Our installers run optical patch cords from overhead trays down to the racks, where loose cords get crushed and snagged.
We need a straight length of fiber raceway, a channel with a removable cover, to join our existing couplers.

1. It holds at least 350 patch cords of 2 mm, filling no more than 40% of the inside. They weigh about 15 N per metre together.
2. Cords are laid in, never pulled through. With the cover off, the opening is at least 45 mm wide, and no edge that a cord touches is sharp.
3. The cover comes off and goes on by hand, without tools, with a push or pull of no more than 60 N. There are no small parts to drop into a rack.
4. The ends fit our couplers, open or covered. These take a plain square of 63.5 mm, within 0.5 mm, with ends square within 0.5 degree.
5. Each length covers at least 0.9 m of run and fits a 1.2 m carton. Held only by the couplers at its ends, it sags no more than 5 mm when full.
6. Installers saw it anywhere, and every offcut must still work.
7. Runs are level or upright. In an upright run the cover must not slide down.
8. It is used indoors at 0 to 60 C. It must meet UL 94 V-0 and UL 2024, need no earth bond, and be yellow right through so that cuts and scratches do not show.
9. A set weighs no more than 1 kg, as it is fitted from a ladder.
10. We expect 30,000 sets a year, at a works cost of no more than 3 euros each.
11. The maker's trade is cable ducting. There is money for two production tools at most, and no labour for assembly beyond closing and packing the set.

## Design

**What the cords and couplers settle**

The couplers fix the outside at 63.5 mm square. At 40% fill, 350 cords of 2 mm need 350 x 3.14 / 0.4 = 2,750 mm2 inside, so the walls and the closure may take only a modest share of the square.

There are three load cases: a full length hanging between two couplers, a hand closing or opening the cover, and the cover's own weight in an upright run. Sawing adds a rule: whatever holds the cover must be present at every point along the length.

**A material that is light, insulating and cheap**

Sheet steel of 0.8 mm, folded round the four sides, weighs at least 254 x 0.8 x 7.85 = 1,600 g per metre. That is over the limit, and steel needs an earth bond. Aluminium is light enough but also conducts, and its colour is only a coat.

Among plastics, rigid PVC reaches V-0 at a low price and takes pigment right through. Long service near 60 C may relax the plain kind to about a sixth of its stiffness, though. That would leave the cover about 2 N of grip in an upright run, no more than it weighs. I therefore take chlorinated PVC, which softens at a higher temperature. It costs more per kilo, so flame-retardant ABS and polycarbonate, which lose to plain PVC on cost, are still to be priced beside it. Both pieces use the same compound, so they grow alike with heat and the closure keeps its fit.

**A loose cover that grips from outside**

A cover on a co-extruded hinge cannot get lost, but it needs a soft second compound and a second extruder, and the open cover hangs in the way at a crowded rack. A loose cover costs less.

It could have legs that snap inside the walls. Cords pressing the walls apart would then pull the lips off the hooks, and the hooks would stand among the cords. I turn the snap round: the lips point outward from the wall tops, and the cover hooks under them from outside. Spreading walls now go deeper into the hooks, and the cover ties them together.

Clips at intervals would be lost at some saw cuts. Lips and hooks therefore run the full length, and both sides are alike, so the cover fits either way round.

**Walls that serve as springs**

The channel has a flat floor and two solid walls, all 2.2 mm thick. Near the top each wall turns inward as a shoulder, then rises as a neck that carries the lip. The neck's inner faces are 51 mm apart, which is the opening for the cords.

Pressing the cover down bends each wall inward from the floor, and the floor bows with it. With a modulus of 3,000 MPa, a metre of wall has EI = 3,000 x 1,000 x 2.2³ / 12 = 2.66 million N mm2. The lip is 58 mm above the middle of the floor's thickness, and half the floor is 30.6 mm. The spring rate is 2.66 million / (58² x (58/3 + 30.6)) = 16 N/mm per metre of length.

After rounding, lip and hook tips overlap by 2.0 mm with the wall free, so each wall must move that far. A 3 mm wall would be (3/2.2)³ = 2.5 times as stiff and would take the closing force past 60 N. It would also bring the set to about 1.1 kg, over the limit.

**Slopes for closing and opening**

The lead-ins on lip and hook slope 45 degrees from the upright. They centre the cover from about 1.7 mm aside. Thumbs working along from one end snap about 300 mm at once. With friction of 0.3, that takes 2 x 16 x 2.0 x 0.3 x tan(45° + 17°) = 36 N.

The holding faces slope 50 degrees from the upright. A pull then cams the walls in, at 2 x 16 x 2.0 x 0.3 x tan(50° + 17°) = 45 N. At 70 degrees, friction would all but lock the hooks. Pressing one wall in also frees its own edge.

**Grip in an upright run**

A cover with play would slide down. Each hook therefore holds its wall in by 0.5 mm, which gives 16 x 0.5 = 8 N per metre. The wall pushes its lip outward and up the sloping hook, wedging it between hook and web. The forces on the two faces are 8 / cos 50° = 12.4 N and 8 x tan 50° = 9.5 N. Over both sides, friction is 2 x 22 x 0.3 = 13 N, against a cover weight of 2.3 N.

The web sits on two flat crests, each 1 mm wide. The skirts' feet stay 0.3 mm above the level of the shoulders, so nothing else stops the cover from seating.

Holding the walls in also narrows the channel by about 0.9 mm just under the shoulders. Walls made upright would fall below the couplers' 63.0 mm. I lean each free wall out by 0.25 mm instead, which gives about 64.0 mm there when open and 63.1 mm when covered. The channel is drawn with its walls free, so its lips run into the hooks there.

**Two extruded profiles**

Each year needs 30 km of each section. Injection moulding would take tools over a metre long, with slides for the grooves. Extrusion needs one die with its calibrator per profile, which is the two tools allowed.

It asks for one constant section, even walls, symmetry and rounded corners. The channel's outer corners have 3.5 mm radii and the inner ones 1.3 mm, so the wall stays 2.2 mm round the bend. The cover's web and skirts are 2 mm. Both profiles are sawn to 1,000 mm.

There are no bought parts. The couplers are those already in use.

**From the line to the carton**

1. Extrude, cool and saw both profiles, then deburr the ends and blow them out.
2. Lay the channel on its floor.
3. Press the cover on and bring the ends flush.
4. Check both seams, then sleeve and box the set.

**Check against the brief**

- **Capacity:** met. The covered inside is about 3,400 mm2, or 430 cords at 40% fill, weighing about 18 N per metre.
- **Opening and edges:** the opening is met at 51 mm. Its edges have 2 mm and 0.7 mm radii, but the lips' outer tips have only 0.3 mm and the sawn ends depend on deburring, on site too. The edges are to be tested with cords.
- **Hand force:** 36 N to close and 45 N to open, to be tested. A floor held flat on a bracket makes the walls about 2.6 times as stiff, so opening 300 mm would take 45 x 2.6 = 117 N, past the limit of 60 N. The limit then holds only if no more than about 150 mm is snapped at a time. If hands cannot work in such short steps, the lead-ins and holding faces must be steeper.
- **Small parts:** met; there are none.
- **Coupler fit:** to be tested with the cover on, missed with it off. Covered, the ends are 63.5 mm high, but the walls narrow to 63.1 mm under the shoulders, which leaves only 0.1 mm for extrusion tolerance. The open channel is only 61.5 mm high, 1.5 mm under the couplers' lower limit, so it sits loose in them. Its width of 64.0 mm uses the whole upper allowance and leaves nothing for extrusion tolerance, though its walls can be squeezed in by hand. The web's 2 mm is more than the couplers' whole band of 1 mm, so no crest height suits both states: can the buyer's couplers hold an open channel by its floor and walls, and take walls a few tenths outside the limits? If not, the closure must be worked out anew before release, so that the channel alone reaches 63.5 mm and both states leave room for extrusion tolerance. The model has no such closure yet. Squareness is to be tested at the saw.
- **Length:** met at 1,000 mm.
- **Sag:** met when new. With 27 N per metre and a second moment of about 190,000 mm4, it is 5 x 0.027 x 1,000⁴ / (384 x 3,000 x 190,000) = 0.6 mm. At a sixth of the stiffness it is 3.7 mm. Long service near 60 C is to be tested.
- **Sawing anywhere:** met; the section is constant.
- **Upright run:** not shown yet. As drawn and new, 13 N of grip holds a cover of 2.3 N, but walls extruded 0.4 mm too far in would leave only 13 x 0.1 / 0.5 = 2.6 N. The tolerance on lips and hooks is to be settled with the maker, and long service near 60 C tested. The chlorinated PVC must keep at least a third of its stiffness there: 13 / 3 = 4 N of grip, nearly twice the cover's weight. If it relaxes to about a sixth, the cover stays latched but may slide down onto the next fitting; the compound or the preload must then change.
- **Flame and raceway standards:** to be tested on the chosen compound and the finished set.
- **Earth bond and colour:** met.
- **Mass:** met at 880 g. Chlorinated PVC is about a tenth denser than plain PVC, which would make 800 g.
- **Works cost:** not costed. One compound, two dies and no fasteners serve it, but chlorinated PVC is dearer than plain. It is to be priced against the 3 euros, and beside flame-retardant ABS and polycarbonate, which lost to plain PVC on cost.
- **Tools and labour:** met, with two dies and one press-on step.

Two other weak spots remain. Only the walls hold the cover sideways: a push of about 16 x 2.5 = 40 N, spread over the metre, can clear the far hook. A loose length dropped on the cover's edge may also spring open. Both stay open: what sideways push and what drop must the buyer's cover survive? Deeper hooks help, but with the floor free, the 60 N for opening 300 mm allows an overlap of only 2.0 x 60 / 45 = 2.7 mm. With the floor held flat on a bracket, today's 2.0 mm already takes all of the 60 N at 150 mm. Beyond that, the channel needs a side stop for the cover that still lets the walls cam in, which is not in the model yet.

design.py (build123d, millimetres) builds the pieces and their assembly, and ends with product, the parts list, where each made piece names the folder of its shop programs. Its other words: bodies: what moves as one, the first standing still; joints: a tree, each at 0 in the pose drawn; holds_by: the pair that keeps a setting, or hand, or load; stops: copies that meet at the end of a range; followers: pushed along until they touch; order: each copy with the way it comes from, and how far; show: about six seconds of the product at work; comes_out: pulls right out; limbs: a latch, tab or flap that bends as part of its piece; carries: the load of its use; yearly: how many are made in a year; spec: the ratings, loads, sizes and flows of such a product; tools: tool points with their payload.

FILE: design.py
"""Fiber raceway: a straight channel and its snap-on cover, both extruded in chlorinated PVC."""
from math import radians, tan

from build123d import *


WIDTH = 63.5
HEIGHT = 63.5
LENGTH = 1000
MATERIAL = "chlorinated PVC"  # keeps the snap's grip near 60 C better than plain PVC
YELLOW = "#f5b812 plastic"

# Cover
COVER_HEIGHT = 7.5
COVER_WALL = 2
COVER_RADIUS = 3.5
SKIRT_RADIUS = 1
SEAM = 0.3  # between skirt and shoulder, so that the web seats on the crests

# Channel
WALL = 2.2
CORNER_RADIUS = 3.5
NECK_INSET = 4.3
NECK_RADIUS = 2
CREST_RADIUS = 0.7

# Snap: the sprung walls wedge each lip between hook and web, so the cover has no play and grips in an upright run.
LIP_WIDTH = 2.2
LIP_RAMP = 2.4  # height of the lip's lead-in
HOOK_RAMP = 1.6  # height of the hook's lead-in
RAMP_ANGLE = 45  # both lead-ins, from the upright
RETURN_ANGLE = 50  # both holding faces, from the upright: a pull on the cover cams the walls in
TIP_RADIUS = 0.3
ROOT_RADIUS = 0.5
PRELOAD = 0.5  # each hook holds its wall in by this much
SPLAY = PRELOAD / 2
SQUEEZE = 3.5  # degrees that one wall alone is pressed in to free its hook
LIFT = 80  # room for a hand to lay cords in

SIDE = WIDTH / 2
CREST = HEIGHT - COVER_WALL
SKIRT_FOOT = HEIGHT - COVER_HEIGHT
SKIRT_IN = SIDE - COVER_WALL
SHOULDER = SKIRT_FOOT - SEAM
SHOULDER_OUT = SIDE + SPLAY
NECK_OUT = SHOULDER_OUT - NECK_INSET
NECK_IN = NECK_OUT - WALL
RAMP_SLOPE = tan(radians(RAMP_ANGLE))
RETURN_SLOPE = tan(radians(RETURN_ANGLE))
LIP_TIP = NECK_OUT + LIP_WIDTH
LIP_LEVEL = CREST - LIP_RAMP
RELEASE_LIFT = LIP_LEVEL - SKIRT_FOOT - HOOK_RAMP  # the tips of hook and lip pass each other
HOOK_TIP = LIP_TIP - PRELOAD - RELEASE_LIFT * RETURN_SLOPE


def profile(corners):
    """A length of a symmetric section, from the corners (x, z, radius) of its right half."""
    with BuildPart() as length:
        with BuildSketch(Plane.XZ) as section:
            Polygon(*[(x, z) for x, z, _ in corners], align=None)
            for x, z, radius in corners:
                if radius:
                    fillet(section.vertices().sort_by_distance((x, z, 0))[0], radius)
            mirror(about=Plane.YZ)
        extrude(amount=LENGTH / 2, both=True)
    return length.part


def make_channel():
    """The walls are the snap's springs; each ends in a groove that opens outward."""
    return profile([
        (0, 0, 0),
        (SIDE, 0, CORNER_RADIUS),  # floor
        (SHOULDER_OUT, SHOULDER, CORNER_RADIUS),  # wall
        (NECK_OUT, SHOULDER, ROOT_RADIUS),  # shoulder
        (NECK_OUT, LIP_LEVEL - LIP_WIDTH / RETURN_SLOPE, ROOT_RADIUS),  # groove
        (LIP_TIP, LIP_LEVEL, TIP_RADIUS),  # lip's holding face
        (LIP_TIP - LIP_RAMP * RAMP_SLOPE, CREST, CREST_RADIUS),  # lead-in
        (NECK_IN, CREST, CREST_RADIUS),  # crest, the cover's seat
        (NECK_IN, SHOULDER - WALL, NECK_RADIUS),  # mouth, rounded for the cords
        (SHOULDER_OUT - WALL, SHOULDER - WALL, CORNER_RADIUS - WALL),  # cable space
        (SIDE - WALL, WALL, CORNER_RADIUS - WALL),
        (0, WALL, 0),
    ])


def make_cover():
    """A flat web whose two skirts hook inward under the channel's lips."""
    under = COVER_HEIGHT - COVER_WALL
    return profile([
        (0, under, 0),
        (SKIRT_IN, under, COVER_RADIUS - COVER_WALL),  # web
        (SKIRT_IN, HOOK_RAMP + (SKIRT_IN - HOOK_TIP) / RETURN_SLOPE, ROOT_RADIUS),  # room for the lip
        (HOOK_TIP, HOOK_RAMP, TIP_RADIUS),  # hook's holding face
        (HOOK_TIP + HOOK_RAMP * RAMP_SLOPE, 0, TIP_RADIUS),  # lead-in
        (SIDE, 0, SKIRT_RADIUS),
        (SIDE, COVER_HEIGHT, COVER_RADIUS),  # skirt
        (0, COVER_HEIGHT, 0),
    ])


if __name__ == "__main__":
    assembly = Compound(children=[
        Location((0, 0, 0)) * make_channel(),  # Channel-1
        Location((0, 0, SKIRT_FOOT)) * make_cover(),  # Cover-1
    ])

WALLS = {"left wall": -1, "right wall": 1}
UNSNAPPED = CREST - SKIRT_FOOT

product = {
    "name": "Fiber raceway straight channel with snap-on cover",
    "yearly": 30000,
    "pieces": {
        "Channel": {"folder": "channel", "material": MATERIAL, "finish": YELLOW},
        "Cover": {"folder": "cover", "material": MATERIAL, "finish": YELLOW},
    },
    "bodies": {"channel": ["Channel-1"], "cover": ["Cover-1"]},
    # The walls bow over their height, and are drawn free: under the cover they stand PRELOAD further in
    "limbs": [
        {"name": name, "of": "Channel-1",
         "box": [[way * SIDE - SIDE / 2, -LENGTH, CORNER_RADIUS], [way * SIDE + SIDE / 2, LENGTH, HEIGHT]],
         "at": [way * (SIDE - WALL / 2), 0, CORNER_RADIUS], "axis": [0, -way, 0], "range": [0, SQUEEZE]}
        for name, way in WALLS.items()
    ],
    # A hand peels the cover off from one end and thumbs it on again
    "joints": [
        {"name": "lift", "type": "slide", "on": "channel", "moves": "cover", "at": [0, 0, HEIGHT], "axis": [0, 0, 1],
         "range": [0, LIFT], "comes_out": True, "holds_by": ["Cover-1", "Channel-1"]},
    ],
    "followers": [{"joint": name, "between": [name, "Cover-1"], "toward": -1} for name in WALLS],
    "stops": [{"joint": "lift", "at": 0, "between": ["Cover-1", name]} for name in WALLS],
    "order": [{"put": ["Channel-1"]}, {"put": ["Cover-1"], "from": [0, 0, 1], "travel": LIFT}],
    "show": [
        {"move": {"lift": UNSNAPPED}, "seconds": 1.2},
        {"move": {"lift": LIFT}, "seconds": 1.8},
        {"move": {"lift": UNSNAPPED}, "seconds": 1.8},
        {"move": {"lift": 0}, "seconds": 1.2},
    ],
    "carries": [{"on": ["Channel-1"], "newtons": 18}],  # about 430 patch cords of 2 mm, a 40% fill
    "spec": {
        "size": [LENGTH, WIDTH, HEIGHT],
        "grams": 880,
        "use": "indoor",
        "celsius": [0, 60],
        "mates": [["Channel-1", "2.5 in raceway coupler"]],
        # A pull alone frees the cover; either wall, pressed in, also lets go of its own edge
        "swap": {"pull": [0, 0, 1], "grip": "Cover-1", "release": "left wall", "live": False, "tools": False},
    },
}
